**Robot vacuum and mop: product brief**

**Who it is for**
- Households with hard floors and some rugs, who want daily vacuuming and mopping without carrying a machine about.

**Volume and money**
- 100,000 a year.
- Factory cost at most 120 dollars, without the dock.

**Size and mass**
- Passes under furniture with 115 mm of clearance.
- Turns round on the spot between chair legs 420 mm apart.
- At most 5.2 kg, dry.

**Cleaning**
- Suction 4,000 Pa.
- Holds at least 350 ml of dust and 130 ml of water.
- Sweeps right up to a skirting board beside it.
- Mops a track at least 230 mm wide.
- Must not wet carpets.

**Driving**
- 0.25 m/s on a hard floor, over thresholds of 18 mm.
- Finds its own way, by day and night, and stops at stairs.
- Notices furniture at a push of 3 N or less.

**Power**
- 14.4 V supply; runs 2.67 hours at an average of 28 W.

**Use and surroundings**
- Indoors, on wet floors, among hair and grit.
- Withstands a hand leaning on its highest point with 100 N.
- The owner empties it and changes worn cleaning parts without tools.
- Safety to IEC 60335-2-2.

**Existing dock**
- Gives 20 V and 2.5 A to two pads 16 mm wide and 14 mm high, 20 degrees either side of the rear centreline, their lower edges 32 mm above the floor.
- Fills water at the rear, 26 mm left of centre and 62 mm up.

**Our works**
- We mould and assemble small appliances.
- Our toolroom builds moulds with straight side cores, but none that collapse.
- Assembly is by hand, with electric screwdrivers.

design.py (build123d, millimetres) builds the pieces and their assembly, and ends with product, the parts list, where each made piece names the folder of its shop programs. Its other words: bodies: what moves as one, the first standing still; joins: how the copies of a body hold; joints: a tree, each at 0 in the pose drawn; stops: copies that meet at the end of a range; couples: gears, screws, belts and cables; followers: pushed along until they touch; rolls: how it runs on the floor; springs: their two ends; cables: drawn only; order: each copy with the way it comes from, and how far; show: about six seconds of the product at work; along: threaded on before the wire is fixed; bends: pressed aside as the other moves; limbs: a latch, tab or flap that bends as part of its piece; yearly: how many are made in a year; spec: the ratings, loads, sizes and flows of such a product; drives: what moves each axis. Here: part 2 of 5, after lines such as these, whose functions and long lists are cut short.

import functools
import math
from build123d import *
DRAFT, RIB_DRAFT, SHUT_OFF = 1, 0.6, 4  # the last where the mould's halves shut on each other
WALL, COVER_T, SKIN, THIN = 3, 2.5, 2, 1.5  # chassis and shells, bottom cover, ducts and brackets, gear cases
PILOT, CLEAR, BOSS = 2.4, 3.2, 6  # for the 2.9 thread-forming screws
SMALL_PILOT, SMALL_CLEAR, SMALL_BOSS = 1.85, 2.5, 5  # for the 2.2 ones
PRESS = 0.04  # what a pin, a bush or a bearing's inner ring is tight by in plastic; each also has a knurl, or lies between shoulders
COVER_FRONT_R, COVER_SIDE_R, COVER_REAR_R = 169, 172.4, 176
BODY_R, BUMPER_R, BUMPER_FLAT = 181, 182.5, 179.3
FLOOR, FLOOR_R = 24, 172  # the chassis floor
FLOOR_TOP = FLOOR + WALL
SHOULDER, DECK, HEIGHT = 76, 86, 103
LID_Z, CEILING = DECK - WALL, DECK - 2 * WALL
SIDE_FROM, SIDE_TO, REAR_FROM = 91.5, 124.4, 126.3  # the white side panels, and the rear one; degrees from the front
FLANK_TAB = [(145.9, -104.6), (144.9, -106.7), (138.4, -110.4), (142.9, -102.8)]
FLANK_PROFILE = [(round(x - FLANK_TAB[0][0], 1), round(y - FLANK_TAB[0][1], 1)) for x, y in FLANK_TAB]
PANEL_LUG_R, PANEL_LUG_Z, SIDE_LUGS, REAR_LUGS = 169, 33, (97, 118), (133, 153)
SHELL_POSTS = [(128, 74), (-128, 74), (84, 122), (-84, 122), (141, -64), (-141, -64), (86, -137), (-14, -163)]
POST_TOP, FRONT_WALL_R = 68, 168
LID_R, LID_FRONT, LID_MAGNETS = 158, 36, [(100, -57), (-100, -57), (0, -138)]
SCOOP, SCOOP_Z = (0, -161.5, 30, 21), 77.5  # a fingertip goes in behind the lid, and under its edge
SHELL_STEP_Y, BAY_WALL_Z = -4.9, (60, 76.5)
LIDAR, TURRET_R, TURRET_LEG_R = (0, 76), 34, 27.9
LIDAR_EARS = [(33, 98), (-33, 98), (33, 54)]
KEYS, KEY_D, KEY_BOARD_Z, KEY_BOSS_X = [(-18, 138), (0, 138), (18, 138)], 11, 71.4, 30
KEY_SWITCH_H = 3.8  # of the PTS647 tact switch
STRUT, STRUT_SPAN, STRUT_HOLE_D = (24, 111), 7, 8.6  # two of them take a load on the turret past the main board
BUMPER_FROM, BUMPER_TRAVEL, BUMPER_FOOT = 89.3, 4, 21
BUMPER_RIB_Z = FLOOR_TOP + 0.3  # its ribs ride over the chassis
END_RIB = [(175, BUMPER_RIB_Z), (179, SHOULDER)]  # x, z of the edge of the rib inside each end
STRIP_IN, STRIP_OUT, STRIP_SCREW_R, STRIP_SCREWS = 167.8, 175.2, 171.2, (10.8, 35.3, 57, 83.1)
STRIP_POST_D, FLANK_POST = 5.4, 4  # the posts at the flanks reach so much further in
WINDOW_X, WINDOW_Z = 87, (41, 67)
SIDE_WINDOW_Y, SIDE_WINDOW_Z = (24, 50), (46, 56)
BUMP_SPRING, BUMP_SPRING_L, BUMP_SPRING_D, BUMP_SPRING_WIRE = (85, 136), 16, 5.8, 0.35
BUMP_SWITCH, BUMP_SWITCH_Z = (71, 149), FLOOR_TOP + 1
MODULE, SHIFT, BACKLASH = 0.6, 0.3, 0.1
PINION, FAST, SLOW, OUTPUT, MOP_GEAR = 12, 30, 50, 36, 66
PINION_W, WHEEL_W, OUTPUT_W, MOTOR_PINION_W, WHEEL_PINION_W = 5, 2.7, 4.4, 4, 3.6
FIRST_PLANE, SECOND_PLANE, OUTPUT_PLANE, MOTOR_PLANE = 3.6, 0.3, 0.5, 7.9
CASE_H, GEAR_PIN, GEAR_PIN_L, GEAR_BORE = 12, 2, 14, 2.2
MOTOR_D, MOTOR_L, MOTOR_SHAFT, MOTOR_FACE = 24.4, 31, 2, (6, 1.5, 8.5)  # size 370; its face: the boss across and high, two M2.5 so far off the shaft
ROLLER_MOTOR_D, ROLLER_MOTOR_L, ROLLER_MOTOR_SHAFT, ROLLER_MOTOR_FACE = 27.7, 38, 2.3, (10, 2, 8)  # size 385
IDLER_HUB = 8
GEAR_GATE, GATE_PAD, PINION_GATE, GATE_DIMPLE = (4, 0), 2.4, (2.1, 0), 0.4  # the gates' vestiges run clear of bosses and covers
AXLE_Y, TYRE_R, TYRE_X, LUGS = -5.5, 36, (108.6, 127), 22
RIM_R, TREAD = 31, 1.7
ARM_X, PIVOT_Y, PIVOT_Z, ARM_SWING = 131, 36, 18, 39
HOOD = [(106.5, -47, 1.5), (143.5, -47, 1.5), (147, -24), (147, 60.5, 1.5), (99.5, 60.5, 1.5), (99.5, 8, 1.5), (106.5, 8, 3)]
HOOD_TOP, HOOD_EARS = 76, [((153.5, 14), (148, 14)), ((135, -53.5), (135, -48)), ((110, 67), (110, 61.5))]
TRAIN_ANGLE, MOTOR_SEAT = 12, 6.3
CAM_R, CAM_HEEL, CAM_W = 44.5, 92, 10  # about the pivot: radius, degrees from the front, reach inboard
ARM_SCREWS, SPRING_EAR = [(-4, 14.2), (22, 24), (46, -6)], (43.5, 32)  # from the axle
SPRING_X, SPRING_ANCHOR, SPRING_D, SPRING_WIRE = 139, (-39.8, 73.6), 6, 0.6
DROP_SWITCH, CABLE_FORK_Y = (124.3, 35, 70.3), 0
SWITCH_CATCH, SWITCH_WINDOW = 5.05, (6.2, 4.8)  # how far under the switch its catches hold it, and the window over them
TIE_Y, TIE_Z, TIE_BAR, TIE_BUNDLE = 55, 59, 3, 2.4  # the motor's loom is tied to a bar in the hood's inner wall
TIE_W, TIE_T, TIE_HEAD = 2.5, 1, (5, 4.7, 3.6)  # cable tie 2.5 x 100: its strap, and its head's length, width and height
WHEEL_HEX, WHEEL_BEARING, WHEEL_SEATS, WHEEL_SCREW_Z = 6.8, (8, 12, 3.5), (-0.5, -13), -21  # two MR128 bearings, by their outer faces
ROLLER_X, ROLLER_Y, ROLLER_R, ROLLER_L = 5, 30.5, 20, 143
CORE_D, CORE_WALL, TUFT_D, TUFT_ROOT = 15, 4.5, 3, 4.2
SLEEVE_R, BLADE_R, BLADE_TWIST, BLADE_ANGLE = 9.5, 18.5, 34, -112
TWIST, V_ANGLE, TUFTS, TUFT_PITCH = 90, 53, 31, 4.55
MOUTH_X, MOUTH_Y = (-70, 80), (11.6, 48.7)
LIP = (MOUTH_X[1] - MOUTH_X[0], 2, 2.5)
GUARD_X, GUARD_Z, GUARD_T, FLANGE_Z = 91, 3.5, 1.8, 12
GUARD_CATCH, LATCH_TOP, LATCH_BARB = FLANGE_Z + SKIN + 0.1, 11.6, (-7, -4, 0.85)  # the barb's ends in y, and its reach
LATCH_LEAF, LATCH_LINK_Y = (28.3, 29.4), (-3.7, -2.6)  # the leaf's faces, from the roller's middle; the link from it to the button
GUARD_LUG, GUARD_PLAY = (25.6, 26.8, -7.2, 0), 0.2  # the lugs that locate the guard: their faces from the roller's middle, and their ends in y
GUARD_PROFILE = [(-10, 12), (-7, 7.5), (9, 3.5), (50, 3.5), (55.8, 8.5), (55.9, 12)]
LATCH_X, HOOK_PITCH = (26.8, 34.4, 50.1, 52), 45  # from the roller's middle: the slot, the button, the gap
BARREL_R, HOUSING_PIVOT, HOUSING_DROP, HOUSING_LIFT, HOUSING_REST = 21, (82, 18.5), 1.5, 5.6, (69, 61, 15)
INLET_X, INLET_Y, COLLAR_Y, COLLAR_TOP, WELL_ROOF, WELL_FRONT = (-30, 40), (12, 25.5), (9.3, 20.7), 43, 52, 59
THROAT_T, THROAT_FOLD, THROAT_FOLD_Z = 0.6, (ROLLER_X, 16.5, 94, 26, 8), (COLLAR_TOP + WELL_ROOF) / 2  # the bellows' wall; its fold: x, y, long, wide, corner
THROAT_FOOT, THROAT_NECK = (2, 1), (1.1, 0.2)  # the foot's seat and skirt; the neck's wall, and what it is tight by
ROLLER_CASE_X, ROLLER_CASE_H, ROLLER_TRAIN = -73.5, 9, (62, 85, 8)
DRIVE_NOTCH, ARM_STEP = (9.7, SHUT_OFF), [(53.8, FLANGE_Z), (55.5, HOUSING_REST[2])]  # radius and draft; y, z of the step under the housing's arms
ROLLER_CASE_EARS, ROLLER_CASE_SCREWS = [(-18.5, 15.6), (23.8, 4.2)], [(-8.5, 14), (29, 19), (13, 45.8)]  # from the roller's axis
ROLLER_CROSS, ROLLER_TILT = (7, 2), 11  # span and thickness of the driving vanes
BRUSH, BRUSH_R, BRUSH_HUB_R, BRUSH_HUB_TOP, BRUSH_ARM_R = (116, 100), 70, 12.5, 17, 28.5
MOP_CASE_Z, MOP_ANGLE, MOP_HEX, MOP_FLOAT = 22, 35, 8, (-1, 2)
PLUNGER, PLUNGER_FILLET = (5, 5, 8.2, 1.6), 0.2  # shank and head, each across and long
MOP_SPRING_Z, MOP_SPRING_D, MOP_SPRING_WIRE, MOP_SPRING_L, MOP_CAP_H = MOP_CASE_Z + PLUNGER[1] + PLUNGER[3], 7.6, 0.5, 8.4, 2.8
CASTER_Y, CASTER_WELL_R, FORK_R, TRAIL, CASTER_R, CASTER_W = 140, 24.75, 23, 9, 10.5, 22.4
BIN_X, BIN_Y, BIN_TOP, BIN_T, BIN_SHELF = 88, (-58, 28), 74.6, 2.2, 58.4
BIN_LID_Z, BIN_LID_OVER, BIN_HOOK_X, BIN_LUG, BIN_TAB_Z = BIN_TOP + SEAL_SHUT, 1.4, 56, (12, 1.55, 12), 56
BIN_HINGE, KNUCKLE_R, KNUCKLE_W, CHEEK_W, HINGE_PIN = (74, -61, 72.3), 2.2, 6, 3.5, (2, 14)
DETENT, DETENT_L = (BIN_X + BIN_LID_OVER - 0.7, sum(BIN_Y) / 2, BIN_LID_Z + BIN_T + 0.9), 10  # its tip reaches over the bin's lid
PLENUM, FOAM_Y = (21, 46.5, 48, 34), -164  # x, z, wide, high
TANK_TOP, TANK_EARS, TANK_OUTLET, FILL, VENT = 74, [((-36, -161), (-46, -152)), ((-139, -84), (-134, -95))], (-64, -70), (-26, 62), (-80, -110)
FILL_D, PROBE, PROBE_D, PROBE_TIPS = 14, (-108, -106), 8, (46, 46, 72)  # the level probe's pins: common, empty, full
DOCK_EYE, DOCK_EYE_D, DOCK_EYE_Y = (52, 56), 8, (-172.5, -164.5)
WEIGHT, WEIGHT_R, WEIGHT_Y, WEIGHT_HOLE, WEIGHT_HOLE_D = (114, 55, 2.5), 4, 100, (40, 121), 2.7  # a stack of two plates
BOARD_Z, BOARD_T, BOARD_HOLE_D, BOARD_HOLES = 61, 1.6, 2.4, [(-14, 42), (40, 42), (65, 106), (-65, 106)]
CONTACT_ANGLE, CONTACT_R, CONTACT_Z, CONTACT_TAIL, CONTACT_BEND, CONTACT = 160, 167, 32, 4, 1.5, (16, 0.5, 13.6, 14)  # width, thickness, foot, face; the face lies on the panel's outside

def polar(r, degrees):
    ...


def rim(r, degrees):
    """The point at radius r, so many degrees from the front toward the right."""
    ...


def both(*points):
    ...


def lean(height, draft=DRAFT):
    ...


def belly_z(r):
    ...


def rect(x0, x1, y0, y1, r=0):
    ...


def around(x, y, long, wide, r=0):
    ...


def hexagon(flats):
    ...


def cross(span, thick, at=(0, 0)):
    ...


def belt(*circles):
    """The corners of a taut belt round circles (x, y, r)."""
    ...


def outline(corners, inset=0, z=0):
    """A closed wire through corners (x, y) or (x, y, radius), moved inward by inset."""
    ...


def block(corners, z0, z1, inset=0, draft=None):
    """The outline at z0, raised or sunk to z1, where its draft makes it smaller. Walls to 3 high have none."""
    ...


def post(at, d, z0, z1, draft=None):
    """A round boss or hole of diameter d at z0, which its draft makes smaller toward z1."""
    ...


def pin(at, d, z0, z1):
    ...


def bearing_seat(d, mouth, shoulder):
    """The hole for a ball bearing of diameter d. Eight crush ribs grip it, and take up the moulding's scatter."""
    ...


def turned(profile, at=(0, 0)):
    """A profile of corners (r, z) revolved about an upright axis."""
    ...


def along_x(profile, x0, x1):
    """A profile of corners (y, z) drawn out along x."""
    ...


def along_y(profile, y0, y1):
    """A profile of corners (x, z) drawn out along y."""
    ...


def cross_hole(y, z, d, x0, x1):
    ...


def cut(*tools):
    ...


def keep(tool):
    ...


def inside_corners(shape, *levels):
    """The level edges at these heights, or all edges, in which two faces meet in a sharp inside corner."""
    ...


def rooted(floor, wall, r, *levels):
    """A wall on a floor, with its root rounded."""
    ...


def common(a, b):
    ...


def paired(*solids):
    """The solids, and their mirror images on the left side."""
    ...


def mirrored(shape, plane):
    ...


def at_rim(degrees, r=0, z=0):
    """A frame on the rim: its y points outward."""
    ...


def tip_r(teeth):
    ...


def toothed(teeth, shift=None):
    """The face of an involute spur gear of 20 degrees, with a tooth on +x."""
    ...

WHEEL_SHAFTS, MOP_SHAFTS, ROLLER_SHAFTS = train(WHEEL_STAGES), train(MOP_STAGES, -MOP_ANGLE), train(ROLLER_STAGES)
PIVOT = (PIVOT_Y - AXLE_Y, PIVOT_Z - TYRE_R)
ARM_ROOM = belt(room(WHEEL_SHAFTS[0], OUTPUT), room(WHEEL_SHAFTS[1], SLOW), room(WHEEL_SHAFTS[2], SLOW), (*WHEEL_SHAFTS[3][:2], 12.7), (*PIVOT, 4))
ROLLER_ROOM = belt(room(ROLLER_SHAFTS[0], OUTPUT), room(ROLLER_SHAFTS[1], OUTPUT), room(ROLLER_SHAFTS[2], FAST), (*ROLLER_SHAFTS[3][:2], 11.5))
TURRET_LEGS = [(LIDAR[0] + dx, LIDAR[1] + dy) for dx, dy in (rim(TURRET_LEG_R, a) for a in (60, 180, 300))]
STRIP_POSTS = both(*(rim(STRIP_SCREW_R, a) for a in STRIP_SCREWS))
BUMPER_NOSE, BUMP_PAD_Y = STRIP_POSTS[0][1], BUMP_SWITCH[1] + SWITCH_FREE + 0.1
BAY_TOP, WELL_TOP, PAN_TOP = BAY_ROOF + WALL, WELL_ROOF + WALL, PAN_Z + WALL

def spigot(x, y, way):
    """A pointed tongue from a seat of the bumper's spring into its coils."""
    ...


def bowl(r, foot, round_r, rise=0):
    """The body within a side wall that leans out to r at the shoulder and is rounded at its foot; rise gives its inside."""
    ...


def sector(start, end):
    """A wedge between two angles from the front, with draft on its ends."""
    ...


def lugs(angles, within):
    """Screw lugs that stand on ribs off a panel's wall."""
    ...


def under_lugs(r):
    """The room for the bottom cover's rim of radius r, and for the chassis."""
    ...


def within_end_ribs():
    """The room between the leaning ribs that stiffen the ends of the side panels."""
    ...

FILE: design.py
def make_right_side_panel():
    foot = belly_z(COVER_SIDE_R)
    with BuildPart() as panel:
        add(bowl(BODY_R, foot, 5))
        cut(common(bowl(BODY_R, foot, 5, WALL), block([rim(60, SIDE_FROM), rim(400, SIDE_FROM), rim(400, SIDE_TO), rim(60, SIDE_TO)], DECK, 15, inset=SKIN - 0.4, draft=RIB_DRAFT)), within_end_ribs())
        keep(sector(SIDE_FROM, SIDE_TO))
        add(lugs(SIDE_LUGS, bowl(BODY_R, foot, 5, 1)))
        cut(under_lugs(COVER_SIDE_R), *(pin(rim(PANEL_LUG_R, a), SMALL_CLEAR, 30, 40) for a in SIDE_LUGS))
    return panel.part


def make_left_side_panel():
    return mirrored(make_right_side_panel(), Plane.YZ)


def rear_openings():
    """Exhaust grille, slots for the charging contacts' feet, seats of the water inlet and of the dock's two receivers."""
    x, z, wide, _ = PLENUM
    slots = [around(x, z + 5.4 * (k - 2.5), wide - 2, 3, 1) for k in range(6)]
    slots += [around(x, CONTACT_Z + 1, CONTACT[0] + 0.8, 2.6, 0.5) for x, _ in both(rim(BODY_R - 2.6, CONTACT_ANGLE))]
    seats = [post(p, d + 0.75, 200, 162) for p, d in ((FILL, FILL_D - 0.15), *((eye, DOCK_EYE_D) for eye in both(DOCK_EYE)))]
    return [tool.moved(Plane.XZ.location) for tool in seats + [block(slot, 200, 160, inset=-0.35, draft=RIB_DRAFT) for slot in slots]]


def make_rear_panel():
    foot, r = belly_z(COVER_REAR_R), BODY_R - 0.4
    (x0, y0), (x1, y1) = FLANK_TAB[1:3]
    with BuildPart() as panel:
        add(bowl(r, foot, 3))
        cut(bowl(r, foot, 3, WALL))
        keep(block([(3 * x0 - 2 * x1, 3 * y0 - 2 * y1), (170, -200), (-170, -200), (2 * x1 - 3 * x0, 3 * y0 - 2 * y1), (x0 - 2 * x1, 2 * y1 - y0), (2 * x1 - x0, 2 * y1 - y0)], SHOULDER, 15, draft=RIB_DRAFT))
        keep(block([*both(rim(60, REAR_FROM))[::-1], rim(400, REAR_FROM), rim(400, -REAR_FROM)], SHOULDER, 15, draft=SHUT_OFF))  # its slanted ends are blunted to a land
        add(lugs([s * a for a in REAR_LUGS for s in (1, -1)], bowl(r, foot, 3, 1)))
        cut(under_lugs(COVER_REAR_R), *(pin(p, SMALL_CLEAR, 30, 40) for p in both(*(rim(PANEL_LUG_R, a) for a in REAR_LUGS))), *rear_openings())
    return panel.part


def make_flank_tab():
    with BuildPart() as tab:
        with BuildSketch():
            Polygon(*FLANK_PROFILE, align=None)
        extrude(amount=SHOULDER - BUMPER_FOOT, dir=(0, 0, 1))
    return tab.part


def bumper_body(rise):
    """The bumper is round, with a flat before the camera."""
    y = BUMPER_FLAT - rise
    return common(bowl(BUMPER_R - min(rise, 0), BUMPER_FOOT, 5, max(rise, 0)), along_x([(-10, 10), (y - lean(SHOULDER - 10), 10), (y + lean(14), SHOULDER + 14), (-10, SHOULDER + 14)], -200, 200))


def bumper_openings():
    front = block(rect(7 - WINDOW_X, WINDOW_X - 7, WINDOW_Z[0] + 5, WINDOW_Z[1] - 5, 4), -200, -152, draft=RIB_DRAFT).moved(Plane.XZ.location)
    return front, block(rect(*SIDE_WINDOW_Y, *SIDE_WINDOW_Z, 3), 200, 168, draft=RIB_DRAFT).moved(Plane.YZ.location)


def strip_room():
    """The room in the bumper's foot for its strip and for the chassis."""
    return turned([(0, BUMPER_FOOT - 1), (STRIP_OUT + 0.1 + lean(BUMPER_RIB_Z - BUMPER_FOOT + 1, SHUT_OFF), BUMPER_FOOT - 1), (STRIP_OUT + 0.1, BUMPER_RIB_Z), (0, BUMPER_RIB_Z)])


def make_bumper():
    over = BUMPER_RIB_Z
    with BuildPart() as bumper:
        add(bumper_body(0))
        cut(bumper_body(WALL))
        end_rib = common(along_y([(END_RIB[0][0], BUMPER_FOOT), *END_RIB, (BUMPER_R, SHOULDER), (BUMPER_R, BUMPER_FOOT)], 0, 6), block(rect(170, 190, -2, 4.8), BUMPER_FOOT, SHOULDER, draft=RIB_DRAFT))
        add(paired(common(end_rib, bumper_body(1))))
        keep(sector(-BUMPER_FROM, BUMPER_FROM))
        # bosses for the strip's screws, whose feet ride on the chassis; pads for springs, switches and stops
        ribs = [post(rim(STRIP_SCREW_R, a), SMALL_BOSS, over, 36) for a in STRIP_SCREWS]
        ribs += [block(shape, BUMPER_FOOT, z).moved(at_rim(a)) for a in STRIP_SCREWS for shape, z in ((rect(-1.1, 1.1, 172.6, 182), 35), (rect(-5, 5, 168.3, 182), over + 1.8))]
        x, y = BUMP_SPRING[0], BUMP_SPRING[1] + BUMP_SPRING_L
        ribs += [block([(x - 3.4, y), (x + 3.4, y), (x + 3.4, y + 2), (x + 1, y + 2), (x + 1, y + 12), (x - 1, y + 12), (x - 1, y + 2), (x - 3.4, y + 2)], BUMPER_FOOT, 33, inset=-0.1, draft=RIB_DRAFT)]
        ribs += [block(around(BUMP_SWITCH[0] + dx, BUMP_PAD_Y + 8, 2.4, 16), BUMPER_FOOT, 33, inset=-0.07, draft=RIB_DRAFT) for dx in (-4.8, -9.1)]
        add(paired(*(common(rib, bumper_body(1)) for rib in ribs), spigot(x, y, -1)))
        cut(strip_room())
        cut(*(post(p, SMALL_PILOT, over, 36) for p in STRIP_POSTS), *bumper_openings())
    return bumper.part


def crown_room():
    """All that lies before the crown's leaning ends."""
    y = rim(BUMPER_R, BUMPER_FROM)[1] - 0.3
    return along_x([(y - lean(SHOULDER - 70, SHUT_OFF), 70), (200, 70), (200, 90), (y + lean(90 - SHOULDER, SHUT_OFF), 90)], -200, 200)


def make_bumper_crown():
    shoulder = lambda t: common(turned([(0, SHOULDER - t), (BUMPER_R - t, SHOULDER - t), (BUMPER_R - t - 0.2, DECK - t, 6 - t), (0, DECK - t)]),
                                along_x([(-10, 70), (BUMPER_FLAT - t + 0.1, 70), (BUMPER_FLAT - t - 0.2, 90), (-10, 90)], -200, 200))
    with BuildPart() as crown:
        add(shoulder(0))
        cut(shoulder(WALL), pin((0, 0), 2 * FLOOR_R, 70, 90))
        keep(crown_room())
        inner = BUMPER_R - WALL  # ribs that locate it for welding
        rib = common(along_x([(inner - 2.3, SHOULDER - 2.5), (inner - 0.6, SHOULDER - 2.5), (inner - 0.1, SHOULDER), (inner + 0.5, SHOULDER), (inner + 0.5, DECK - 4.5), (inner - 2.5, DECK - 2)], -2, 2), block(around(0, inner, 1.8, 10), DECK, 70, draft=RIB_DRAFT))
        add(paired(*(rib.moved(at_rim(a)) for a in (20, 52, 84))))
    return crown.part


def pane(whole, middle):
    """A dark pane on the bumper's face, thicker in its middle, which lies within the bumper's opening."""
    with BuildPart() as window:
        add(bumper_body(-1.2))
        keep(whole)
        cut(bumper_body(1.4), bumper_body(0).cut(middle))
    return window.part


def make_camera_window():
    return pane(along_y(rect(-WINDOW_X, WINDOW_X, *WINDOW_Z, 6), 140, 190), along_y(rect(7.4 - WINDOW_X, WINDOW_X - 7.4, WINDOW_Z[0] + 5.5, WINDOW_Z[1] - 5.5, 4), 140, 190))


def make_side_window():
    (y0, y1), (z0, z1) = SIDE_WINDOW_Y, SIDE_WINDOW_Z
    return pane(*(along_x(rect(y0 - grow, y1 + grow, z0 - grow, z1 + grow, 3 + grow), 160, 190) for grow in (1.5, -0.45)))


def make_bumper_strip():
    with BuildPart() as strip:
        with BuildSketch(Plane.XY.offset(BUMPER_FOOT)):
            Circle(STRIP_OUT)
            Circle(STRIP_IN, mode=Mode.SUBTRACT)
            Polygon((0, 0), rim(400, BUMPER_FROM), (0, 400), rim(400, -BUMPER_FROM), align=None, mode=Mode.INTERSECT)
            with Locations(*both(BRUSH)):
                Circle(18.5, mode=Mode.SUBTRACT)
            with Locations((0, CASTER_Y - 20)):
                Circle(50, mode=Mode.SUBTRACT)
        extrude(amount=FLOOR - 0.3 - BUMPER_FOOT)
        (x, y), r = STRIP_POSTS[6], STRIP_POST_D / 2
        flank = belt((x, y, r), (x - FLANK_POST, y, r))
        add(paired(block(flank, BUMPER_FOOT, FLOOR - 0.3, inset=-0.8), block(flank, FLOOR - 0.3, FLOOR_TOP + 0.3)))  # the posts run in the chassis' notches; those at the flanks stop it
        add([post(p, STRIP_POST_D, FLOOR - 0.3, FLOOR_TOP + 0.3, draft=DRAFT) for p in STRIP_POSTS[:6]])
        cut(*(pin(p, 4.5, BUMPER_FOOT, BUMPER_FOOT + 1.5) for p in STRIP_POSTS), *(post(p, SMALL_CLEAR, BUMPER_FOOT, 30, draft=-DRAFT) for p in STRIP_POSTS))
    return strip.part


# ---- Top
def top_panel(y0, y1):
    return common(pin((0, 0), 2 * LID_R - 0.8, LID_Z, DECK), block(rect(-200, 200, y0, y1), LID_Z, DECK))


def shell_rear():
    """All that lies behind the leaning step from the shell's rear rim to its front one."""
    return along_x([(-200, 70), (SHELL_STEP_Y + lean(SHOULDER - 70, SHUT_OFF), 70), (SHELL_STEP_Y - lean(90 - SHOULDER, SHUT_OFF), 90), (-200, 90)], -200, 200)


def bay_relief():
    """What is cut from the wall of the bin's bay, which hangs down at the front only."""
    return block([(-100, -70), (100, -70), (100, 17), (-62, 17), (-62, 40), (-100, 40)], BAY_WALL_Z[0] - 1, BAY_WALL_Z[1], draft=SHUT_OFF)

def make_upper_shell():
    brim, inside, skirt = FLOOR_R - 4.5, LID_R + WALL, BODY_R - WALL - 0.7
    deck = [(inside, LID_Z), (inside - 0.1, CEILING), (0, CEILING), (0, LID_Z), (LID_R, LID_Z), (LID_R, DECK)]  # sunk for the lid and the top cover
    rear = turned(deck + [(BODY_R - 0.2, DECK, 6), (BODY_R, SHOULDER), (skirt, SHOULDER), (skirt - 0.1, 71), (skirt - 1.7, 71), (skirt - 1.9, LID_Z - 1), (skirt - 2.9, LID_Z)]).moved(Rot(0, 0, 180))
    front = turned(deck + [(brim, DECK, 1), (brim + 0.1, LID_Z - 1), (FLOOR_R, LID_Z - 1), (FLOOR_R, CEILING), (brim - WALL + 0.1, CEILING), (brim - WALL, LID_Z)])
    side, (tip, middle, tip_z) = BIN_X + BIN_LID_OVER, DETENT
    bay = rect(-side - 0.1, side + 0.1, BIN_HINGE[1] - KNUCKLE_R - 0.5, BIN_Y[1] + 3.5, 6)
    keys = both((KEY_BOSS_X, KEYS[0][1]))
    with BuildPart() as shell:
        add([common(rear, shell_rear()), front.cut(shell_rear())])
        cut(block(rect(-200, 200, -8, 10), 70, SHOULDER))  # the skirt stops short of the step
        # the bin's bay, and three cups for the lid's magnets
        add([block(bay, LID_Z - 1, BAY_WALL_Z[0], inset=-WALL), *(post(p, 12, LID_Z - 1, LID_Z - 5.4) for p in LID_MAGNETS)])
        cut(block(bay, DECK, 59, inset=-0.4), bay_relief(), *paired(block(around(0, 0, 14, 14), 70, SHOULDER).moved(at_rim(126.8, BODY_R - 4))))
        cut(*(pin(p, 9.4, LID_Z - 2, DECK) for p in LID_MAGNETS), *(pin(p, 6.1, LID_Z - 4, DECK) for p in LID_MAGNETS))
        # two spring bars whose detents hold the bin down with 16 N; two wedges that press it back on the duct's gasket
        cut(*paired(block(rect(side + 2.2, side + 4, middle - 30, middle + 30), BAY_WALL_Z[1], LID_Z, draft=RIB_DRAFT)))
        detent = along_y([(tip + 1.5, tip_z - 1.8), (tip, tip_z), (tip, tip_z + 0.4), (tip + 1.5, LID_Z - 0.4)], middle - 6, middle + 6)
        wedge = along_x([(BIN_Y[1] - 0.2, 60), (BIN_Y[1] + 4.5, 60), (BIN_Y[1] + 4.5, 74), (BIN_Y[1] - 0.1, 66)], 28, 32)
        add(paired(common(detent, block(around(side, middle, 6, DETENT_L), tip_z - 1.9, LID_Z)), common(wedge, block(around(30, BIN_Y[1], 2, 12), 60, 75, draft=RIB_DRAFT))))
        # the turret's collar, and the keys' holes
        add(turned([(TURRET_R - 2.2, LID_Z - 1), (TURRET_R + 0.2, LID_Z - 1), (TURRET_R, 88, 0.8), (TURRET_R - 2, 88, 0.8)], LIDAR))
        cut(pin(LIDAR, 50, CEILING, LID_Z), *(pin(p, SMALL_CLEAR, CEILING, LID_Z) for p in TURRET_LEGS), *(pin(p, KEY_D + 0.5, CEILING, LID_Z) for p in KEYS))
        # ribs and bosses
        add(paired(*(block(rect(-0.9, 0.9, r0, LID_R), CEILING + 0.5, z, draft=RIB_DRAFT).moved(at_rim(a)) for a, r0, z in ((22, 122, 72), (46, 100, 72), (110, 100, 77), (128, 108, 77), (146, 79, 77), (164, 70, 77)))))
        add([post(p, BOSS, POST_TOP, LID_Z + 0.1 if math.hypot(*p) > LID_R + 3.3 else CEILING + 0.1, draft=-RIB_DRAFT) for p in SHELL_POSTS])
        add([post(p, SMALL_BOSS, CEILING + 0.5, CEILING - 7) for p in LIDAR_EARS] + [post(p, SMALL_BOSS, CEILING + 0.5, KEY_BOARD_Z + BOARD_T) for p in keys])
        # the scoop behind the lid
        add(block(around(*SCOOP, 6), LID_Z, SCOOP_Z - SKIN, inset=-SKIN, draft=5))
        cut(block(around(*SCOOP, 6), DECK, SCOOP_Z, draft=5))
        # struts and a foot round the turret, which land on the counterweight and on the roller's well before the deck meets anything
        add([block(cross(STRUT_SPAN, 2, p), CEILING + 0.5, BAY_TOP + 2 * WEIGHT[2] + 0.3, draft=RIB_DRAFT) for p in both(STRUT)] + [block(rect(-18, 26, BIN_Y[1] + 3.9, BIN_Y[1] + 6), 60, WELL_TOP + 0.3, draft=RIB_DRAFT)])
        cut(*(post(p, PILOT, POST_TOP, CEILING if p[1] > SCOOP[1] else SCOOP_Z - SKIN) for p in SHELL_POSTS), *(post(p, SMALL_PILOT, CEILING - 7, CEILING + 0.5) for p in LIDAR_EARS + keys))
    return shell.part


def make_top_lid():
    with BuildPart() as lid:
        add(top_panel(-200, LID_FRONT - 0.4))
        add([pin(p, 9, LID_Z - 2, LID_Z) for p in LID_MAGNETS])
        cut(*(pin(p, 6.1, 70, LID_Z) for p in LID_MAGNETS))
    return lid.part


def make_top_cover():
    with BuildPart() as cover:
        add(top_panel(LID_FRONT, 200))
        cut(pin(LIDAR, 2 * TURRET_R + 0.8, LID_Z, DECK), *(pin(p, KEY_D + 0.5, LID_Z, DECK) for p in KEYS))
    return cover.part


def make_turret_cap():
    with BuildPart() as cap:
        add(turned([(0, HEIGHT), (TURRET_R - 0.1, HEIGHT, 3), (TURRET_R, 97), (TURRET_R - SKIN, 97), (TURRET_R - SKIN - 0.1, HEIGHT - SKIN, 1), (0, HEIGHT - SKIN)], LIDAR))
        add([post(p, 5.6, LID_Z, HEIGHT - 1, draft=-RIB_DRAFT) for p in TURRET_LEGS])
        cut(*(post(p, SMALL_PILOT, LID_Z, HEIGHT - SKIN - 1) for p in TURRET_LEGS))
    return cap.part


def make_keypad():
    top, r = DECK + 0.4, KEY_D / 2
    with BuildPart() as pad:
        add(block(around(*KEYS[1], 2 * KEY_BOSS_X + 9, 15, 4), CEILING - 1, CEILING))
        add([turned([(0, top), (r - 0.15, top, 0.8), (r, CEILING), (r, CEILING - 0.5), (0, CEILING - 0.5)], p) for p in KEYS])
        cut(*(post(p, 8, CEILING - 1, top - 1.8, draft=DRAFT) for p in KEYS), *(pin(p, SMALL_BOSS - 0.3, 70, DECK) for p in both((KEY_BOSS_X, KEYS[0][1]))))
        add([post(p, 4, top - 1, KEY_BOARD_Z + BOARD_T + KEY_SWITCH_H + 0.2, draft=DRAFT) for p in KEYS])  # stems, just clear of the board's switches
    return pad.part


# ---- Gears and gear cases. Acetal meshes only with nylon, and teeth and pins run in grease
def shaft_pinion(bore, wide=MOTOR_PINION_W):
    with BuildPart() as pinion:
        extrude(toothed(PINION), wide)
        cut(pin((0, 0), bore, 0, wide))
    return pinion.part


def make_motor_pinion():
    return shaft_pinion(MOTOR_SHAFT, WHEEL_PINION_W)


def make_mop_pinion():
    return shaft_pinion(MOTOR_SHAFT)


def make_roller_pinion():
    return shaft_pinion(ROLLER_MOTOR_SHAFT)


def compound_gear(teeth):
    with BuildPart() as gear:
        extrude(toothed(PINION), PINION_W)
        extrude(toothed(teeth).moved(Pos(0, 0, PINION_W)), WHEEL_W)
        cut(turned(rect(3.2, tip_r(teeth) - 3, PINION_W + WHEEL_W - 1.2, 10)), pin((0, 0), GEAR_BORE, 0, 10))
        add(pin(GEAR_GATE, GATE_PAD, PINION_W + 1, PINION_W + WHEEL_W))
    return gear.part


def make_slow_gear():
    return compound_gear(SLOW)


def make_fast_gear():
    return compound_gear(FAST)


def make_idler_gear():
    with BuildPart() as gear:
        extrude(toothed(OUTPUT), OUTPUT_W)
        cut(turned(rect(2.8, 8.4, OUTPUT_W - 2, 10)), pin(GEAR_GATE, GATE_PAD, 0, GATE_DIMPLE))
        add(post((0, 0), 5.6, OUTPUT_W, IDLER_HUB))  # the long hub spreads both meshes' load on the pin
        cut(pin((0, 0), GEAR_BORE, 0, 10))
    return gear.part


def make_wheel_gear():
    r, (collar, end), tip = (WHEEL_BEARING[0] + PRESS) / 2, WHEEL_SEATS, WHEEL_SCREW_Z + 2
    with BuildPart() as gear:
        extrude(toothed(OUTPUT).moved(Pos(0, 0, OUTPUT_PLANE)), OUTPUT_W)
        add([turned([(0, 1), (4.65, 1), (4.65, collar), (r, collar), (r, end + 0.4), (r - 0.06, end), (0, end)]), block(hexagon(WHEEL_HEX), end, tip, draft=RIB_DRAFT)])  # collar, seat of both bearings, hexagon
        cut(turned(rect(3.6, 8.2, 2.7, 10)), post((0, 0), PILOT, tip, tip + 10), post((0, 0), 3.2, OUTPUT_PLANE + OUTPUT_W, tip + 10))
    return gear.part


def make_mop_shaft():
    with BuildPart() as shaft:
        extrude(toothed(MOP_GEAR).moved(Pos(0, 0, OUTPUT_PLANE)), OUTPUT_W)
        cut(turned(rect(6.5, 17, 2.7, 10)))
        add([pin((0, 0), 12 + PRESS, -7.5, 13), post((0, 0), 11.4, 13, 17, draft=1.5), pin((0, 0), 13.6, -0.5, 1), post((0, 0), 13.6, 1, 8.8, draft=DRAFT)])  # seats and shoulders of two 6701 bearings, with 0.2 of end play
        fillet([edge for edge in inside_corners(shaft.part, OUTPUT_PLANE, 2.7) if edge.is_closed], 0.9)
        cut(block(hexagon(MOP_HEX + 0.3), -7.5, MOP_FLOAT[1], draft=RIB_DRAFT), pin((0, 0), 5.3, 0, 5), post((0, 0), 8.85, 17, 4, draft=DRAFT))
        cut(turned([(0, -7.5), (5.1, -7.5), (4, -6.6), (0, -6.6)]))  # lead-in for the stem
    return shaft.part


def make_mop_shaft_cap():
    with BuildPart() as cap:  # it seats the spring, and turns on its pip under the lid's dome
        add(turned([(0, 1.2), (1.7, 1.2), (1.9, -2), (2.8, -2), (3.2, 0), (3.95, 0), (4.25, 0.3), (4.25, MOP_CAP_H), (1.5, MOP_CAP_H), (1.1, 3.35), (0, 3.35)]))
    return cap.part


def make_mop_plunger():
    shank, length, head, thick = PLUNGER
    with BuildPart() as plunger:
        add([pin((0, 0), shank, 0, length), pin((0, 0), head, length, length + thick)])
        fillet(plunger.edges().filter_by(GeomType.CIRCLE), PLUNGER_FILLET)
    return plunger.part


def make_roller_gear():
    with BuildPart() as gear:
        extrude(toothed(OUTPUT, SHIFT).moved(Pos(0, 0, -OUTPUT_PLANE - OUTPUT_W)), OUTPUT_W)
        add([pin((0, 0), 11.4, -1, 0.3), pin((0, 0), 10 + PRESS, 0.3, 5.5), pin((0, 0), 4, -ROLLER_CASE_H - THIN, -4)])  # the seat of a 6700 bearing, and the outer journal
        cut(block(cross(*ROLLER_CROSS), 5.5, -1.5, inset=-0.35, draft=RIB_DRAFT), turned([(0, 5.5), (2.7, 5.5), (1.7, 4.8), (0, 4.8)]), turned(rect(5.8, 8.4, -10, -2.7)))
    return gear.part


def case_tub(corners, height, screws, pins, flanged=True, blind=True):
    """An open gear case with its floor under z = 0, bosses for the cover's screws, and bosses under its gears (x, y, top).
    It is widest at its floor if that has flanges, else at its rim. The gears' pins are a push fit, shut in between case and cover."""
    ends, grow = ((-THIN, height), lean(height + THIN, RIB_DRAFT)) if flanged else ((height, -THIN), 0)
    with BuildPart() as tub:
        add(block(corners, *ends, inset=-THIN - grow, draft=RIB_DRAFT))
        cut(block(corners, height, 0))
        fillet(inside_corners(tub.part, 0), THIN / 2)
        add([post(p, SMALL_BOSS + grow, *ends) for p in screws] + [post(p, 5, -THIN - 0.6 * blind, p[2] - 0.15, draft=0) for p in pins])
        cut(*(post(p, SMALL_PILOT, height, -THIN) for p in screws), *(pin(p, GEAR_PIN + 0.04, -THIN + 0.5 * blind, height) for p in pins))
    return tub.part


def case_cover(corners, height, screws, pins, blind=2, pin_end=GEAR_PIN_L - 1):
    """Its cover, with bosses down to the gears (x, y, bottom); the first of their holes are blind."""
    with BuildPart() as cover:
        add(block(corners, height, height + THIN, inset=-THIN))
        add([pin(p, SMALL_BOSS, height, height + THIN) for p in screws] + [post(p, 5, height + 0.5, p[2] + 0.15) for p in pins] + [pin(p, 4.4, height + 1, pin_end + 1.1) for p in pins[:blind]])
        cut(*(pin(p, SMALL_CLEAR, height, height + THIN) for p in screws), *(pin(p, GEAR_PIN + 0.1, 0, pin_end + (0.1 if k < blind else 1)) for k, p in enumerate(pins)))
    return cover.part


def gear_pins(shafts, above):
    return [(*shafts[1][:2], SECOND_PLANE + above), (*shafts[2][:2], FIRST_PLANE + above)]


def motor_holes(shaft, angle, z0, z1, face=MOTOR_FACE):
    boss, _, off = face
    return [pin(shaft, boss + 0.1, z0, z1), *(pin((shaft[0] + dx, shaft[1] + dy), 2.8, z0, z1) for dx, dy in (polar(off, angle), polar(-off, angle)))]


# ---- Wheel modules
def make_right_arm():
    motor, (ex, ey), tube = WHEEL_SHAFTS[3], SPRING_EAR, HOOD[4][0] + 0.3 - ARM_X
    (_, outer, wide), (inner_face, outer_face), (dx, dy) = WHEEL_BEARING, WHEEL_SEATS, polar(CAM_R - 3, CAM_HEEL)
    cam = belt((*motor[:2], CAM_R - math.dist(motor[:2], PIVOT)), (PIVOT[0] + dx, PIVOT[1] + dy, 3))
    pocket = post(motor, MOTOR_D + 3.4, -0.5, MOTOR_SEAT + THIN)
    with BuildPart() as arm:
        add(case_tub(ARM_ROOM, CASE_H, ARM_SCREWS, gear_pins(WHEEL_SHAFTS, 0)))
        with BuildSketch(Plane.XY.offset(-THIN)):  # the hair guard; the cam's foot, the spring's ear and the rest
            Circle(20.5)
            add(Face(outline(cam)))
            add(Face(outline(belt((ex, ey, 4), (ex - 3, 18, 5)))))
        extrude(amount=THIN)
        add([post((0, 0), 41, -THIN, -5.5, draft=DRAFT), post(PIVOT, 8.4, -THIN, tube), post(PIVOT, 8.4, -THIN, CASE_H), post(SPRING_EAR, 3.1, 0, CASE_H + THIN)])
        add(common(rooted(pin((0, 0), 44, -THIN, -1), post((0, 0), 41, -THIN, -5.5, draft=DRAFT), THIN / 2, -THIN), block(ARM_ROOM, -3, -1, inset=-1)))
        cut(post((0, 0), 38, -6, -THIN, draft=DRAFT))
        # the cam of the drop switch: a flat, then a ramp round the motor that runs under the trailing lever both ways
        hollow = block(cam, -CAM_W, -THIN, inset=THIN + 0.15, draft=RIB_DRAFT)
        add(common(block(cam, -THIN, -CAM_W, draft=RIB_DRAFT).cut(hollow.fillet(THIN / 2, hollow.faces().sort_by()[-1].edges())), block(rect(motor[0] - 8, 80, motor[1] + 3, 40), -THIN, -CAM_W, draft=RIB_DRAFT).fuse(
            block(rect(30, 60, motor[1] + 11, 40), -THIN, -CAM_W, draft=RIB_DRAFT))))
        add([post((0, 0), outer + 4.2, -0.5, outer_face), pocket])  # the bearings' boss, and the motor's pocket
        fillet([edge for edge in inside_corners(arm.part, -THIN) if edge.is_closed and edge.length > 20], THIN / 2)
        fillet([inside_corners(arm.part, 0).sort_by(Axis.X)[0], inside_corners(arm.part, MOTOR_SEAT + THIN).sort_by(Axis.X)[-1]], THIN / 2)
        add(common(rooted(pin(motor, MOTOR_D + 6, -0.5, 0), pocket, THIN / 2, 0), block(ARM_ROOM, -1, 1, inset=-1)))
        cut(bearing_seat(outer, 0, inner_face - wide), bearing_seat(outer, outer_face, outer_face + wide), post((0, 0), outer - 1.6, inner_face - wide, outer_face + wide), post(motor, MOTOR_D + 0.6, -THIN - 1, MOTOR_SEAT))
        cut(post(PIVOT, 4.2, tube, CASE_H, draft=-RIB_DRAFT), post(ARM_SCREWS[2], SMALL_PILOT, CASE_H, -THIN))  # the pivot bears at this bore's narrow end, and in the cover
        cut(*motor_holes(motor, TRAIN_ANGLE + 90, MOTOR_SEAT, CASE_H), pin(WHEEL_SHAFTS[1], GEAR_PIN + 0.04, -1, 0))
    return arm.part


def make_right_arm_cover():
    ex, ey = SPRING_EAR
    with BuildPart() as cover:
        add(case_cover(ARM_ROOM, CASE_H, ARM_SCREWS, gear_pins(WHEEL_SHAFTS, PINION_W + WHEEL_W)))
        add([block(belt((ex, ey, 4), (ex - 3, 18, 5)), CASE_H, CASE_H + THIN), pin(PIVOT, 8, CASE_H + 1, HOOD[3][0] - 0.4 - ARM_X)])
        cut(pin(PIVOT, 4.25, 0, 20), pin(SPRING_EAR, 2.95, 0, 20))  # it bears the far end of the spring's post
    return cover.part


def make_left_arm():
    return mirrored(make_right_arm(), Plane.XZ)


def make_left_arm_cover():
    return mirrored(make_right_arm_cover(), Plane.XZ)


def make_wheel():
    (z0, z1), seat, nose = (x - ARM_X for x in TYRE_X), WHEEL_SCREW_Z, WHEEL_SEATS[1] - 0.1
    with BuildPart() as wheel:
        add(turned([(0, seat), (7, seat), (8.2, z0), (RIM_R - 0.1, z0), (RIM_R + 0.1, z1), (RIM_R - 1.7, z1), (RIM_R - 2, z0 + 2, 1), (9.2, z0 + 2, 1), (8, seat + 2), (6.2, seat + 2, 1),
                    (6.1, nose - 0.4), (4.65, nose - 0.4), (4.65, nose), (0, nose)]))  # its nose meets the bearing's inner ring only
        with PolarLocations(0, 6):
            add(block(rect(5.5, RIM_R - 1.5, -0.65, 0.65), z0 + 1.5, nose - 1, draft=RIB_DRAFT).cut(pin((0, 0), 17, -30, seat + 1.2)))  # ribs
        cut(block(hexagon(WHEEL_HEX + 0.15), nose, seat + 2, draft=RIB_DRAFT), pin((0, 0), CLEAR, -25, 0))
    return wheel.part


def make_tyre():
    z0, z1 = (x - ARM_X for x in TYRE_X)
    middle, base = (z0 + z1) / 2, TYRE_R - TREAD
    half, lug = 180 / LUGS * 0.7, []
    for end, shift in ((z0, 0), (z1, 180 / LUGS)):  # two staggered rows of blocks either side of a groove
        shape = [polar(base - 1, shift - half), polar(TYRE_R, shift - half * 0.86), polar(TYRE_R, shift), polar(TYRE_R, shift + half * 0.86), polar(base - 1, shift + half)]
        lug.append(block(shape, middle + math.copysign(1.3, end - middle), end, draft=RIB_DRAFT))
    with BuildPart() as tyre:
        add(turned([(RIM_R - 0.1, z0), (base - 0.15, z0), (base, middle - 1.3), (base, middle + 1.3), (base - 0.15, z1), (RIM_R + 0.1, z1)]))
        with PolarLocations(0, LUGS):
            add(lug)
    return tyre.part


def hood_pin_holes():
    """The holes across the mould's pull: two for the pivot, and the window for the motor's lead."""
    return cross_hole(PIVOT_Y, PIVOT_Z, 4 - PRESS, 90, 102), cross_hole(PIVOT_Y, PIVOT_Z, 4 - PRESS, 145, 156), block(rect(16, 48, 61, 71, 3), 90, 101).moved(Plane.YZ.location)


def tie_slots():
    """The two slots for the cable tie, either side of its bar."""
    wide, high = TIE_T + 1, TIE_W + 1
    return [block(around(TIE_Y + side * (TIE_BAR + wide) / 2, TIE_Z, wide, high, 0.4), 101, 90, draft=-DRAFT).moved(Plane.YZ.location) for side in (1, -1)]


def switch_windows():
    """The openings in the hood's roof: for the drop switch's leads, and down to the barbs of its catches."""
    (x, y, z), (wide, long), roof = DROP_SWITCH, SWITCH_WINDOW, HOOD_TOP - WALL
    between = along_y([*both((3, z - SWITCH_CATCH)), *both((wide / 2, roof))[::-1]], -3, 3)
    windows = block(around(0, 0, 3.2, 11.8), HOOD_TOP, z + 1, draft=RIB_DRAFT), block(around(0, 0, wide, long), roof, HOOD_TOP), common(between, block(around(0, 0, 10, long), roof, 60, draft=SHUT_OFF))
    return [window.moved(Pos(x, y, 0)) for window in windows]


def make_right_hood():
    roof, (switch_x, switch_y, switch_z) = HOOD_TOP - WALL, DROP_SWITCH
    ear = Vector(SPRING_EAR[0] - PIVOT[0], SPRING_EAR[1] - PIVOT[1]).rotate(Axis.Z, ARM_SWING)
    with BuildPart() as hood:
        add(block(HOOD, FLOOR_TOP, HOOD_TOP, inset=-SKIN, draft=RIB_DRAFT))
        add([block(belt((*a, 3.5), (*b, 3.5)), FLOOR_TOP, FLOOR_TOP + WALL) for a, b in HOOD_EARS])
        add([block(rect(x0, x1, PIVOT_Y - 5, PIVOT_Y + 5), FLOOR_TOP, PIVOT_Z - 3.6, draft=RIB_DRAFT) for x0, x1 in ((96.3, 99.5), (147, 150.2))])  # lugs of the pivot
        add([block(rect(x0, x1, PIVOT_Y - 5, PIVOT_Y + 5), FLOOR_TOP, FLOOR_TOP + 1.5) for x0, x1 in ((96.3, 99), (148, 150.2))])
        half = [(-1.5, 3), (-0.05, 3), (-0.05, 1.2, 0.9), (15, 1.2)]
        fork = [(HOOD[3][0] + SKIN + x, CABLE_FORK_Y + side * y, *r) for side in (-1, 1) for x, y, *r in half[::-side]]
        add(block(fork, FLOOR_TOP, HOOD_TOP - 1, draft=RIB_DRAFT))  # a fork that holds the looms along the rim
        cut(block(around(HOOD[3][0] + 10.2, CABLE_FORK_Y, 8, 6), HOOD_TOP, 58), block(HOOD, FLOOR_TOP, roof, draft=RIB_DRAFT))
        fillet(inside_corners(hood.part, roof), 0.9)
        # the rib that stops the arm both ways; the drop switch snaps up against two ledges; the cam presses it 2.7 to 3.1 mm, and lets it trip after 18 to 20 mm of drop
        add(block(rect(ARM_X - 1.9, ARM_X + 0.5, AXLE_Y - 1, PIVOT_Y + ear.X - 4 + 0.15), roof + 0.5, TYRE_R + 20.5, draft=RIB_DRAFT))
        add(block(around(switch_x, switch_y, 8.8, 15.8), roof + 0.5, 67, draft=RIB_DRAFT))
        cut(block(around(switch_x, switch_y, 6.1, 13.1), 66, switch_z + 1.5, draft=RIB_DRAFT), block(around(switch_x, switch_y, 9.4, 7), 66, roof, draft=RIB_DRAFT))
        cut(*switch_windows())
        under = switch_z - SWITCH_CATCH
        finger = common(along_y([(3.1, roof), (4.15, roof), (4.05, under - 1.6), (3.2, under - 1.6), (2.45, under - 0.4), (2.45, under), (3, under)], -3, 3), block(around(0, 0, 10, SWITCH_WINDOW[1]), roof, 60, draft=SHUT_OFF))
        add([f.moved(Pos(switch_x, switch_y, 0)) for f in paired(finger)])
        # the spring's slot and the bridge for its hook
        cut(block(rect(SPRING_X - 3.6, SPRING_X + 3.6, SPRING_ANCHOR[0], 40, 1), roof, HOOD_TOP), block(around(SPRING_X, SPRING_ANCHOR[0] - 4, 4, 3), roof, HOOD_TOP))
        cut(*(pin(a, CLEAR, FLOOR, 40) for a, _ in HOOD_EARS), *hood_pin_holes(), *tie_slots())
    return hood.part


def make_left_hood():
    return mirrored(make_right_hood(), Plane.YZ)


# ---- Roller module
def barrel(grow, x0, x1):
    r, z0 = BARREL_R + grow, FLANGE_Z - (grow == 0)
    arch = [(ROLLER_Y - r - 0.2, z0), (ROLLER_Y + r + 0.2, z0), (ROLLER_Y + r - 0.2, ROLLER_R + r, r - 0.5), (ROLLER_Y - r + 0.2, ROLLER_R + r, r - 0.5)]
    return common(along_x(arch, x0 - 1, x1 + 1), block(rect(x0, x1, 0, 60), z0, 50, draft=RIB_DRAFT))


def housing_holes():
    """The holes across the mould's pull: for the gear case's screws, and for the two pivot pins."""
    return [cross_hole(ROLLER_Y + y, ROLLER_R + z, SMALL_PILOT, -75, -65.5) for y, z in ROLLER_CASE_EARS] + paired(cross_hole(*HOUSING_PIVOT, 3, 75, 83))


def bearing_notch(r, draft):
    """The profile of a notch in an end of the barrel, open below."""
    spread = lambda z: r + lean(ROLLER_R + r - z, draft) - lean(r, draft)
    return [(ROLLER_Y - spread(10), 10), (ROLLER_Y + spread(10), 10), *((ROLLER_Y + side * spread(ROLLER_R + r), ROLLER_R + r, r - 0.3) for side in (1, -1))]


def make_roller_housing():
    (x0, x1), (pivot_y, pivot_z), collar = MOUTH_X, HOUSING_PIVOT, rect(*INLET_X, *COLLAR_Y, 4)
    face, arm_top = ROLLER_CASE_X + THIN, FLOOR - (pivot_y - WELL_FRONT) * math.sin(math.radians(HOUSING_LIFT))
    with BuildPart() as housing:
        add(barrel(GUARD_T, face, x1 + SKIN))
        add([block(shape, FLANGE_Z, FLANGE_Z + SKIN) for shape in (rect(face, GUARD_X - 0.5, -9, 53.2, 1), around(ROLLER_X, 53.3, 2 * HOOK_PITCH + 12, 2))])  # the flange, and a ledge for the guard's hooks
        add(block(collar, FLANGE_Z + 1, COLLAR_TOP, inset=-2.3, draft=RIB_DRAFT))  # the throat's collar
        rear, z = ROLLER_Y - BARREL_R - GUARD_T - 0.17, FLANGE_Z + SKIN
        add(common(along_x([(rear - 3, z - 1), (rear - 3, z), (rear, z, 1.5), (rear + 0.05, z + 3), (rear + 1, z + 3), (rear + 1, z - 1)], face, x1 + SKIN), block(rect(face, x1 + SKIN, 0, 20), FLANGE_Z, 30, draft=RIB_DRAFT)))  # the barrel's root
        add(block(around(x1 + 3.8, ROLLER_Y, 7.6, 18), FLANGE_Z + 1, 29))  # the seat of the end cap
        (y0, z0), (y1, z1) = ((ROLLER_Y + y, ROLLER_R + z) for y, z in ROLLER_CASE_EARS)
        add([block(rect(face, face + 7.5, y0 - 2.6, y0 + 4), 26, z0 + 2.6, draft=RIB_DRAFT), block(rect(face, face + 7.5, y1 - 3, y1 + 2.6), FLANGE_Z, z1 + 2.6, draft=RIB_DRAFT)])
        add(paired(block([(60, 52.6), (63.4, 52.6), (79.4, 71), (79.4, 78), (81, 78), (81, pivot_y + 3.6), (73.6, pivot_y + 3.6), (73.6, 78), (76.6, 78), (76.6, 72)], FLANGE_Z, arm_top, draft=RIB_DRAFT)))
        cut(*paired(along_x([*ARM_STEP, (90, HOUSING_REST[2]), (90, FLANGE_Z)], 58, 90)))
        hollow = barrel(0, x0, x1)
        ends = [edge for end in hollow.faces().sort_by(Axis.X)[::len(hollow.faces()) - 1] for edge in end.edges().sort_by()[1:]]
        cut(hollow.fillet(GUARD_T / 2, ends), block(collar, COLLAR_TOP, ROLLER_R, draft=RIB_DRAFT))
        cut(along_x(bearing_notch(*DRIVE_NOTCH), face - 1, x0 + 1), along_x(bearing_notch(6.3, 1), x1 - 1, x1 + 3), block(rect(x1 + SKIN, x1 + 5.45, ROLLER_Y - 7.1, ROLLER_Y + 7.1), 11, ROLLER_R + 6.9, draft=RIB_DRAFT))
        cut(block(rect(x1 + 4, x1 + 5.45 + GATE_DIMPLE, ROLLER_Y - 5.5, ROLLER_Y + 5.5), 11, ROLLER_R + 5.2, draft=RIB_DRAFT))  # room for the vestige of the end cap's gate
        window = block(rect(GUARD_LUG[0], LATCH_LEAF[1], *GUARD_LUG[2:]), FLANGE_Z, FLANGE_Z + SKIN, inset=-GUARD_PLAY)  # takes a lug and a barb of the guard
        cut(*(side.moved(Pos(ROLLER_X, 0, 0)) for side in paired(window)))
        cut(*housing_holes())
    return housing.part


def make_roller_case():
    motor = ROLLER_SHAFTS[3]
    with BuildPart() as case:
        add(case_tub(ROLLER_ROOM, ROLLER_CASE_H, ROLLER_CASE_SCREWS, [(*ROLLER_SHAFTS[1][:2], OUTPUT_PLANE), (*ROLLER_SHAFTS[2][:2], SECOND_PLANE)], blind=False))  # the housing and the motor close these holes
        add([block(belt((x, y, 3.2), (x * 0.3 + 2, y * 0.3 + 9, 5)), -THIN, 0) for x, y in ROLLER_CASE_EARS] + [post((0, 0), 18.6, -1, -5.5)])
        cut(bearing_seat(15, 0, -4.3), pin((0, 0), 13, -6, 0), *(pin(p, SMALL_CLEAR, -THIN, 0) for p in ROLLER_CASE_EARS), *motor_holes(motor, ROLLER_TRAIN[2] + 90, -THIN, 0, ROLLER_MOTOR_FACE))
        mirror(about=Plane.XY, mode=Mode.REPLACE)
    return case.part


def make_roller_case_cover():
    with BuildPart() as cover:
        add(case_cover(ROLLER_ROOM, ROLLER_CASE_H, ROLLER_CASE_SCREWS, [(*ROLLER_SHAFTS[1][:2], OUTPUT_PLANE + IDLER_HUB), (*ROLLER_SHAFTS[2][:2], SECOND_PLANE + PINION_W + WHEEL_W)], pin_end=ROLLER_CASE_H + THIN))
        add(post((0, 0), 7.6, ROLLER_CASE_H + 0.5, OUTPUT_PLANE + OUTPUT_W + 0.2))
        cut(pin((0, 0), 4.25, 0, 20))
        mirror(about=Plane.XY, mode=Mode.REPLACE)
    return cover.part


def v_angle(z):
    """How far round from the front a row of bristles stands, z from the roller's middle."""
    return V_ANGLE - 90 - TWIST * abs(z) / (ROLLER_L / 2)


def tuft_places(*rows):
    """On the roller's axis, with z pointing out along each tuft of the rows at these angles."""
    return [Plane((0, 0, z), x_dir=(0, 0, 1), z_dir=(*polar(1, v_angle(z) + row), 0)).location for row in rows for z in (TUFT_PITCH * (k - TUFTS // 2) for k in range(TUFTS))]


def make_roller_tube():
    with BuildPart() as tube:
        Cylinder(CORE_D / 2, ROLLER_L)
        Cylinder(CORE_D / 2 - CORE_WALL, ROLLER_L, mode=Mode.SUBTRACT)
        cut(*(pin((0, 0), TUFT_D, TUFT_ROOT, CORE_D).moved(place) for place in tuft_places(0, 120, 240)))
    return tube.part


@functools.cache
def make_bristle_row():
    r, tip = (TUFT_D + PRESS) / 2, ROLLER_R - 0.2
    tuft = turned([(0, TUFT_ROOT), (r, TUFT_ROOT), (r, SLEEVE_R), (2.75, tip), (0, tip)])
    with BuildPart() as row:
        add([tuft.moved(place) for place in tuft_places(0)])
    return row.part


@functools.cache
def make_roller_sleeve():
    fin = Face(outline([(SLEEVE_R - 1, -1), (BLADE_R, -0.6), (BLADE_R, 0.6), (SLEEVE_R - 1, 1)])).moved(Rot(0, 0, BLADE_ANGLE))
    half = Solid.extrude_linear_with_rotation(fin, (0, 0, 0), (0, 0, ROLLER_L / 2), -BLADE_TWIST)
    with BuildPart() as sleeve:
        Cylinder(SLEEVE_R, ROLLER_L, rotation=(0, 0, 30))
        with PolarLocations(0, 3):
            add([half, half.mirror(Plane.XY)])
        Cylinder(CORE_D / 2, ROLLER_L, mode=Mode.SUBTRACT)
        cut(*(pin((0, 0), TUFT_D, TUFT_ROOT, SLEEVE_R + 0.1).moved(place) for place in tuft_places(0, 120, 240)))
    return sleeve.part


def roller_plug(flange, thick):
    with BuildPart() as plug:  # it is glued into the tube
        add([post((0, 0), CORE_D - 2 * CORE_WALL - 0.05, 0, -7), pin((0, 0), flange, 0, thick)])
    return plug.part


def make_drive_plug():
    with BuildPart() as plug:  # four vanes drive it flat on their flanks; their tips taper, so that the roller swings down and out when the guard is off
        add([roller_plug(12.6, 1), block(cross(*ROLLER_CROSS), 1, 5.2, draft=RIB_DRAFT), block(cross(*ROLLER_CROSS), 5.2, 7, inset=lean(4.2, RIB_DRAFT), draft=ROLLER_TILT + 1)])
        cut(post((0, 0), 2.6, -7, -0.8))
    return plug.part


def make_idle_plug():
    with BuildPart() as plug:
        add(roller_plug(2 * SLEEVE_R, 1.2))
        cut(pin((0, 0), 3, -5.5, 2))
    return plug.part

def make_end_cap():
    with BuildPart() as cap:
        add([block(around(0, 0, 13.6, 13.6, 1), 0, 3), post((0, 0), 12, 0, -4.2)])
        cut(bearing_seat(7, -4.2, -1), post((0, 0), 5.2, -1, 1.6))  # the seat of a 683 bearing
    return cap.part


def hook_windows():
    """The windows under the guard's three hooks."""
    blade = along_x([(53.7 - lean(GUARD_CATCH - 2, SHUT_OFF), 2), (54.7, 2), (54.5, GUARD_CATCH), (53.7, GUARD_CATCH)], -5, 5)
    return [common(blade, block(around(0, 54, 6, 6), GUARD_CATCH, 2, draft=-SHUT_OFF)).moved(Pos(ROLLER_X + HOOK_PITCH * k, 0, 0)) for k in (-1, 0, 1)]


def make_guard():
    (x0, x1), (y0, y1), catch = MOUTH_X, MOUTH_Y, GUARD_CATCH
    hollow = [(-8.3, 12.5), (-5.9, 9.1), (9.7, 5.3), (49.3, 5.3), (54.3, 9.5), (54.4, 12.5)]
    with BuildPart() as guard:
        add(common(along_x(GUARD_PROFILE, -GUARD_X, GUARD_X), block(rect(-GUARD_X + 0.05, GUARD_X - 0.05, -11, 56.5, 2), FLANGE_Z, 0)))
        cut(common(along_x(hollow, -GUARD_X, GUARD_X), block(rect(-GUARD_X, GUARD_X, -20, 60), 13, 0, inset=GUARD_T)))
        fillet([edge for edge in inside_corners(guard.part) if abs(edge.center().X) > x1], GUARD_T / 2)
        add([block(rect(x0 - 1.8, x1 + 1.8, y0 - 2, y0 + 0.1), 5, FLANGE_Z), block(around(x1 + 3.7, ROLLER_Y, 2, 10), 5, ROLLER_R - 6.9)])  # the mouth's rear wall; a post under the end cap
        fillet(min(inside_corners(guard.part), key=lambda edge: (edge.center() - (ROLLER_X, y0 - 2, 5)).length), GUARD_T / 3)
        cut(block(rect(x0, x1, y0, y1), GUARD_Z, 5.4), *(along_x([(-11, 0), (-11, 12), (-9.7, 12), (-6.8, 7.75), (y0 - 2.6, 3.8), (y0 - 2.6, 0)], x - 0.4, x + 0.4) for x in MOUTH_X))
        add([block([(x - 0.6, y1 + 0.1), (x + 0.6, y1 + 0.1), (x + 0.6, y1 - 1), (x - 0.6, y1 - 1)], GUARD_Z, GUARD_Z + 1.2) for x in (ROLLER_X + 11.4 * k for k in range(-6, 7))])  # the comb
        for x in (ROLLER_X + HOOK_PITCH * k for k in (-1, 0, 1)):  # three hooks at the front
            add(common(along_x([(53.7, 11.5), (55.85, 11.5), (55.75, 16.2), (54.5, 16.2), (53.8, catch + 0.4)], x - 5, x + 5), block(around(x, 55, 6, 10), 11.5, 17)))
        cut(*hook_windows())
        (slot, inner, outer, gap), (*barb_y, reach), (back, face) = LATCH_X, LATCH_BARB, LATCH_LEAF
        pocket = block(rect(inner + 1.5, outer - 1.5, -5.5, 1.2, 1), 12, 6.2)
        button = block(rect(inner, outer, -7, 2.7, 0.8), LATCH_TOP, 4.6).cut(pocket.fillet(0.7, pocket.faces().sort_by()[0].edges()))
        root, (rear, front) = 5.4, LATCH_LINK_Y
        leaf = [(back, barb_y[0]), (face, barb_y[0]), (face, rear), (inner + 0.3, rear), (inner + 0.3, front), (face, front, 0.5), (face, root, 0.7), (face + 1, root), (face + 1, root + 0.4), (back - 1, root + 0.4), (back - 1, root), (back, root, 0.7)]
        leaf = block(leaf, LATCH_TOP, 6.2, draft=RIB_DRAFT)
        barb = along_y([(back, LATCH_TOP), (face, LATCH_TOP), (face + 0.05, catch), (face + reach, catch), (face + 0.8, catch + 0.4), (face - 0.2, 16.4), (back + 0.1, 16.4)], -8, 0)
        barb = common(barb, block(rect(0, 60, *barb_y), LATCH_TOP, 17))
        lug = block(rect(*GUARD_LUG), LATCH_TOP, FLANGE_Z + SKIN, draft=3)
        frame = common(block(rect(slot - 1.5, gap + 1.5, -9, 6.8), 0, LATCH_TOP), along_x([(-9, 12), (-6.5, 8.3), (9, 4.4), (9, 12)], 0, 60))
        placed = lambda *solids: [s.moved(Pos(ROLLER_X, 0, 0)) for s in paired(*solids)]
        add(placed(frame))  # two latches: a button bends a leaf, whose end carries the barb and stops on the frame
        fillet([edge for edge in inside_corners(guard.part) if 0 < edge.center().Y < 7 and abs(edge.center().X - ROLLER_X) < gap + 2 and edge.length > 10], GUARD_T / 3)
        cut(*placed(block(rect(slot, gap, -8.1, 5.3), 3, 13), block(rect(slot, gap, -11, 0), 3, 10.8)))
        add(placed(button, leaf, barb, lug))
    return guard.part


def make_scraper_lip():
    with BuildPart() as lip:
        Box(*LIP)
    return lip.part


def throat_rings():
    """The outlines of the throat's foot, fold and neck."""
    return rect(*INLET_X, *COLLAR_Y, 4), around(*THROAT_FOLD), rect(*INLET_X, *INLET_Y, 4)


def throat_inside(top):
    """The seat for the housing's collar, and the air's way from there up to this height."""
    (foot, fold, neck), (seat, skirt), (wall, tight) = throat_rings(), THROAT_FOOT, THROAT_NECK
    low, high = COLLAR_TOP + THROAT_T, WELL_ROOF - 0.5
    rings = [outline(foot, -seat - 0.1, low), outline(fold, THROAT_T, THROAT_FOLD_Z - 0.1), outline(fold, THROAT_T, THROAT_FOLD_Z + 0.1), outline(neck, tight, high)]
    ends = [block(foot, COLLAR_TOP - skirt, COLLAR_TOP, inset=-seat), block(foot, COLLAR_TOP, low), block(neck, high, top, inset=wall - tight, draft=0)]
    return Solid.make_loft(rings, ruled=True).fuse(*ends)
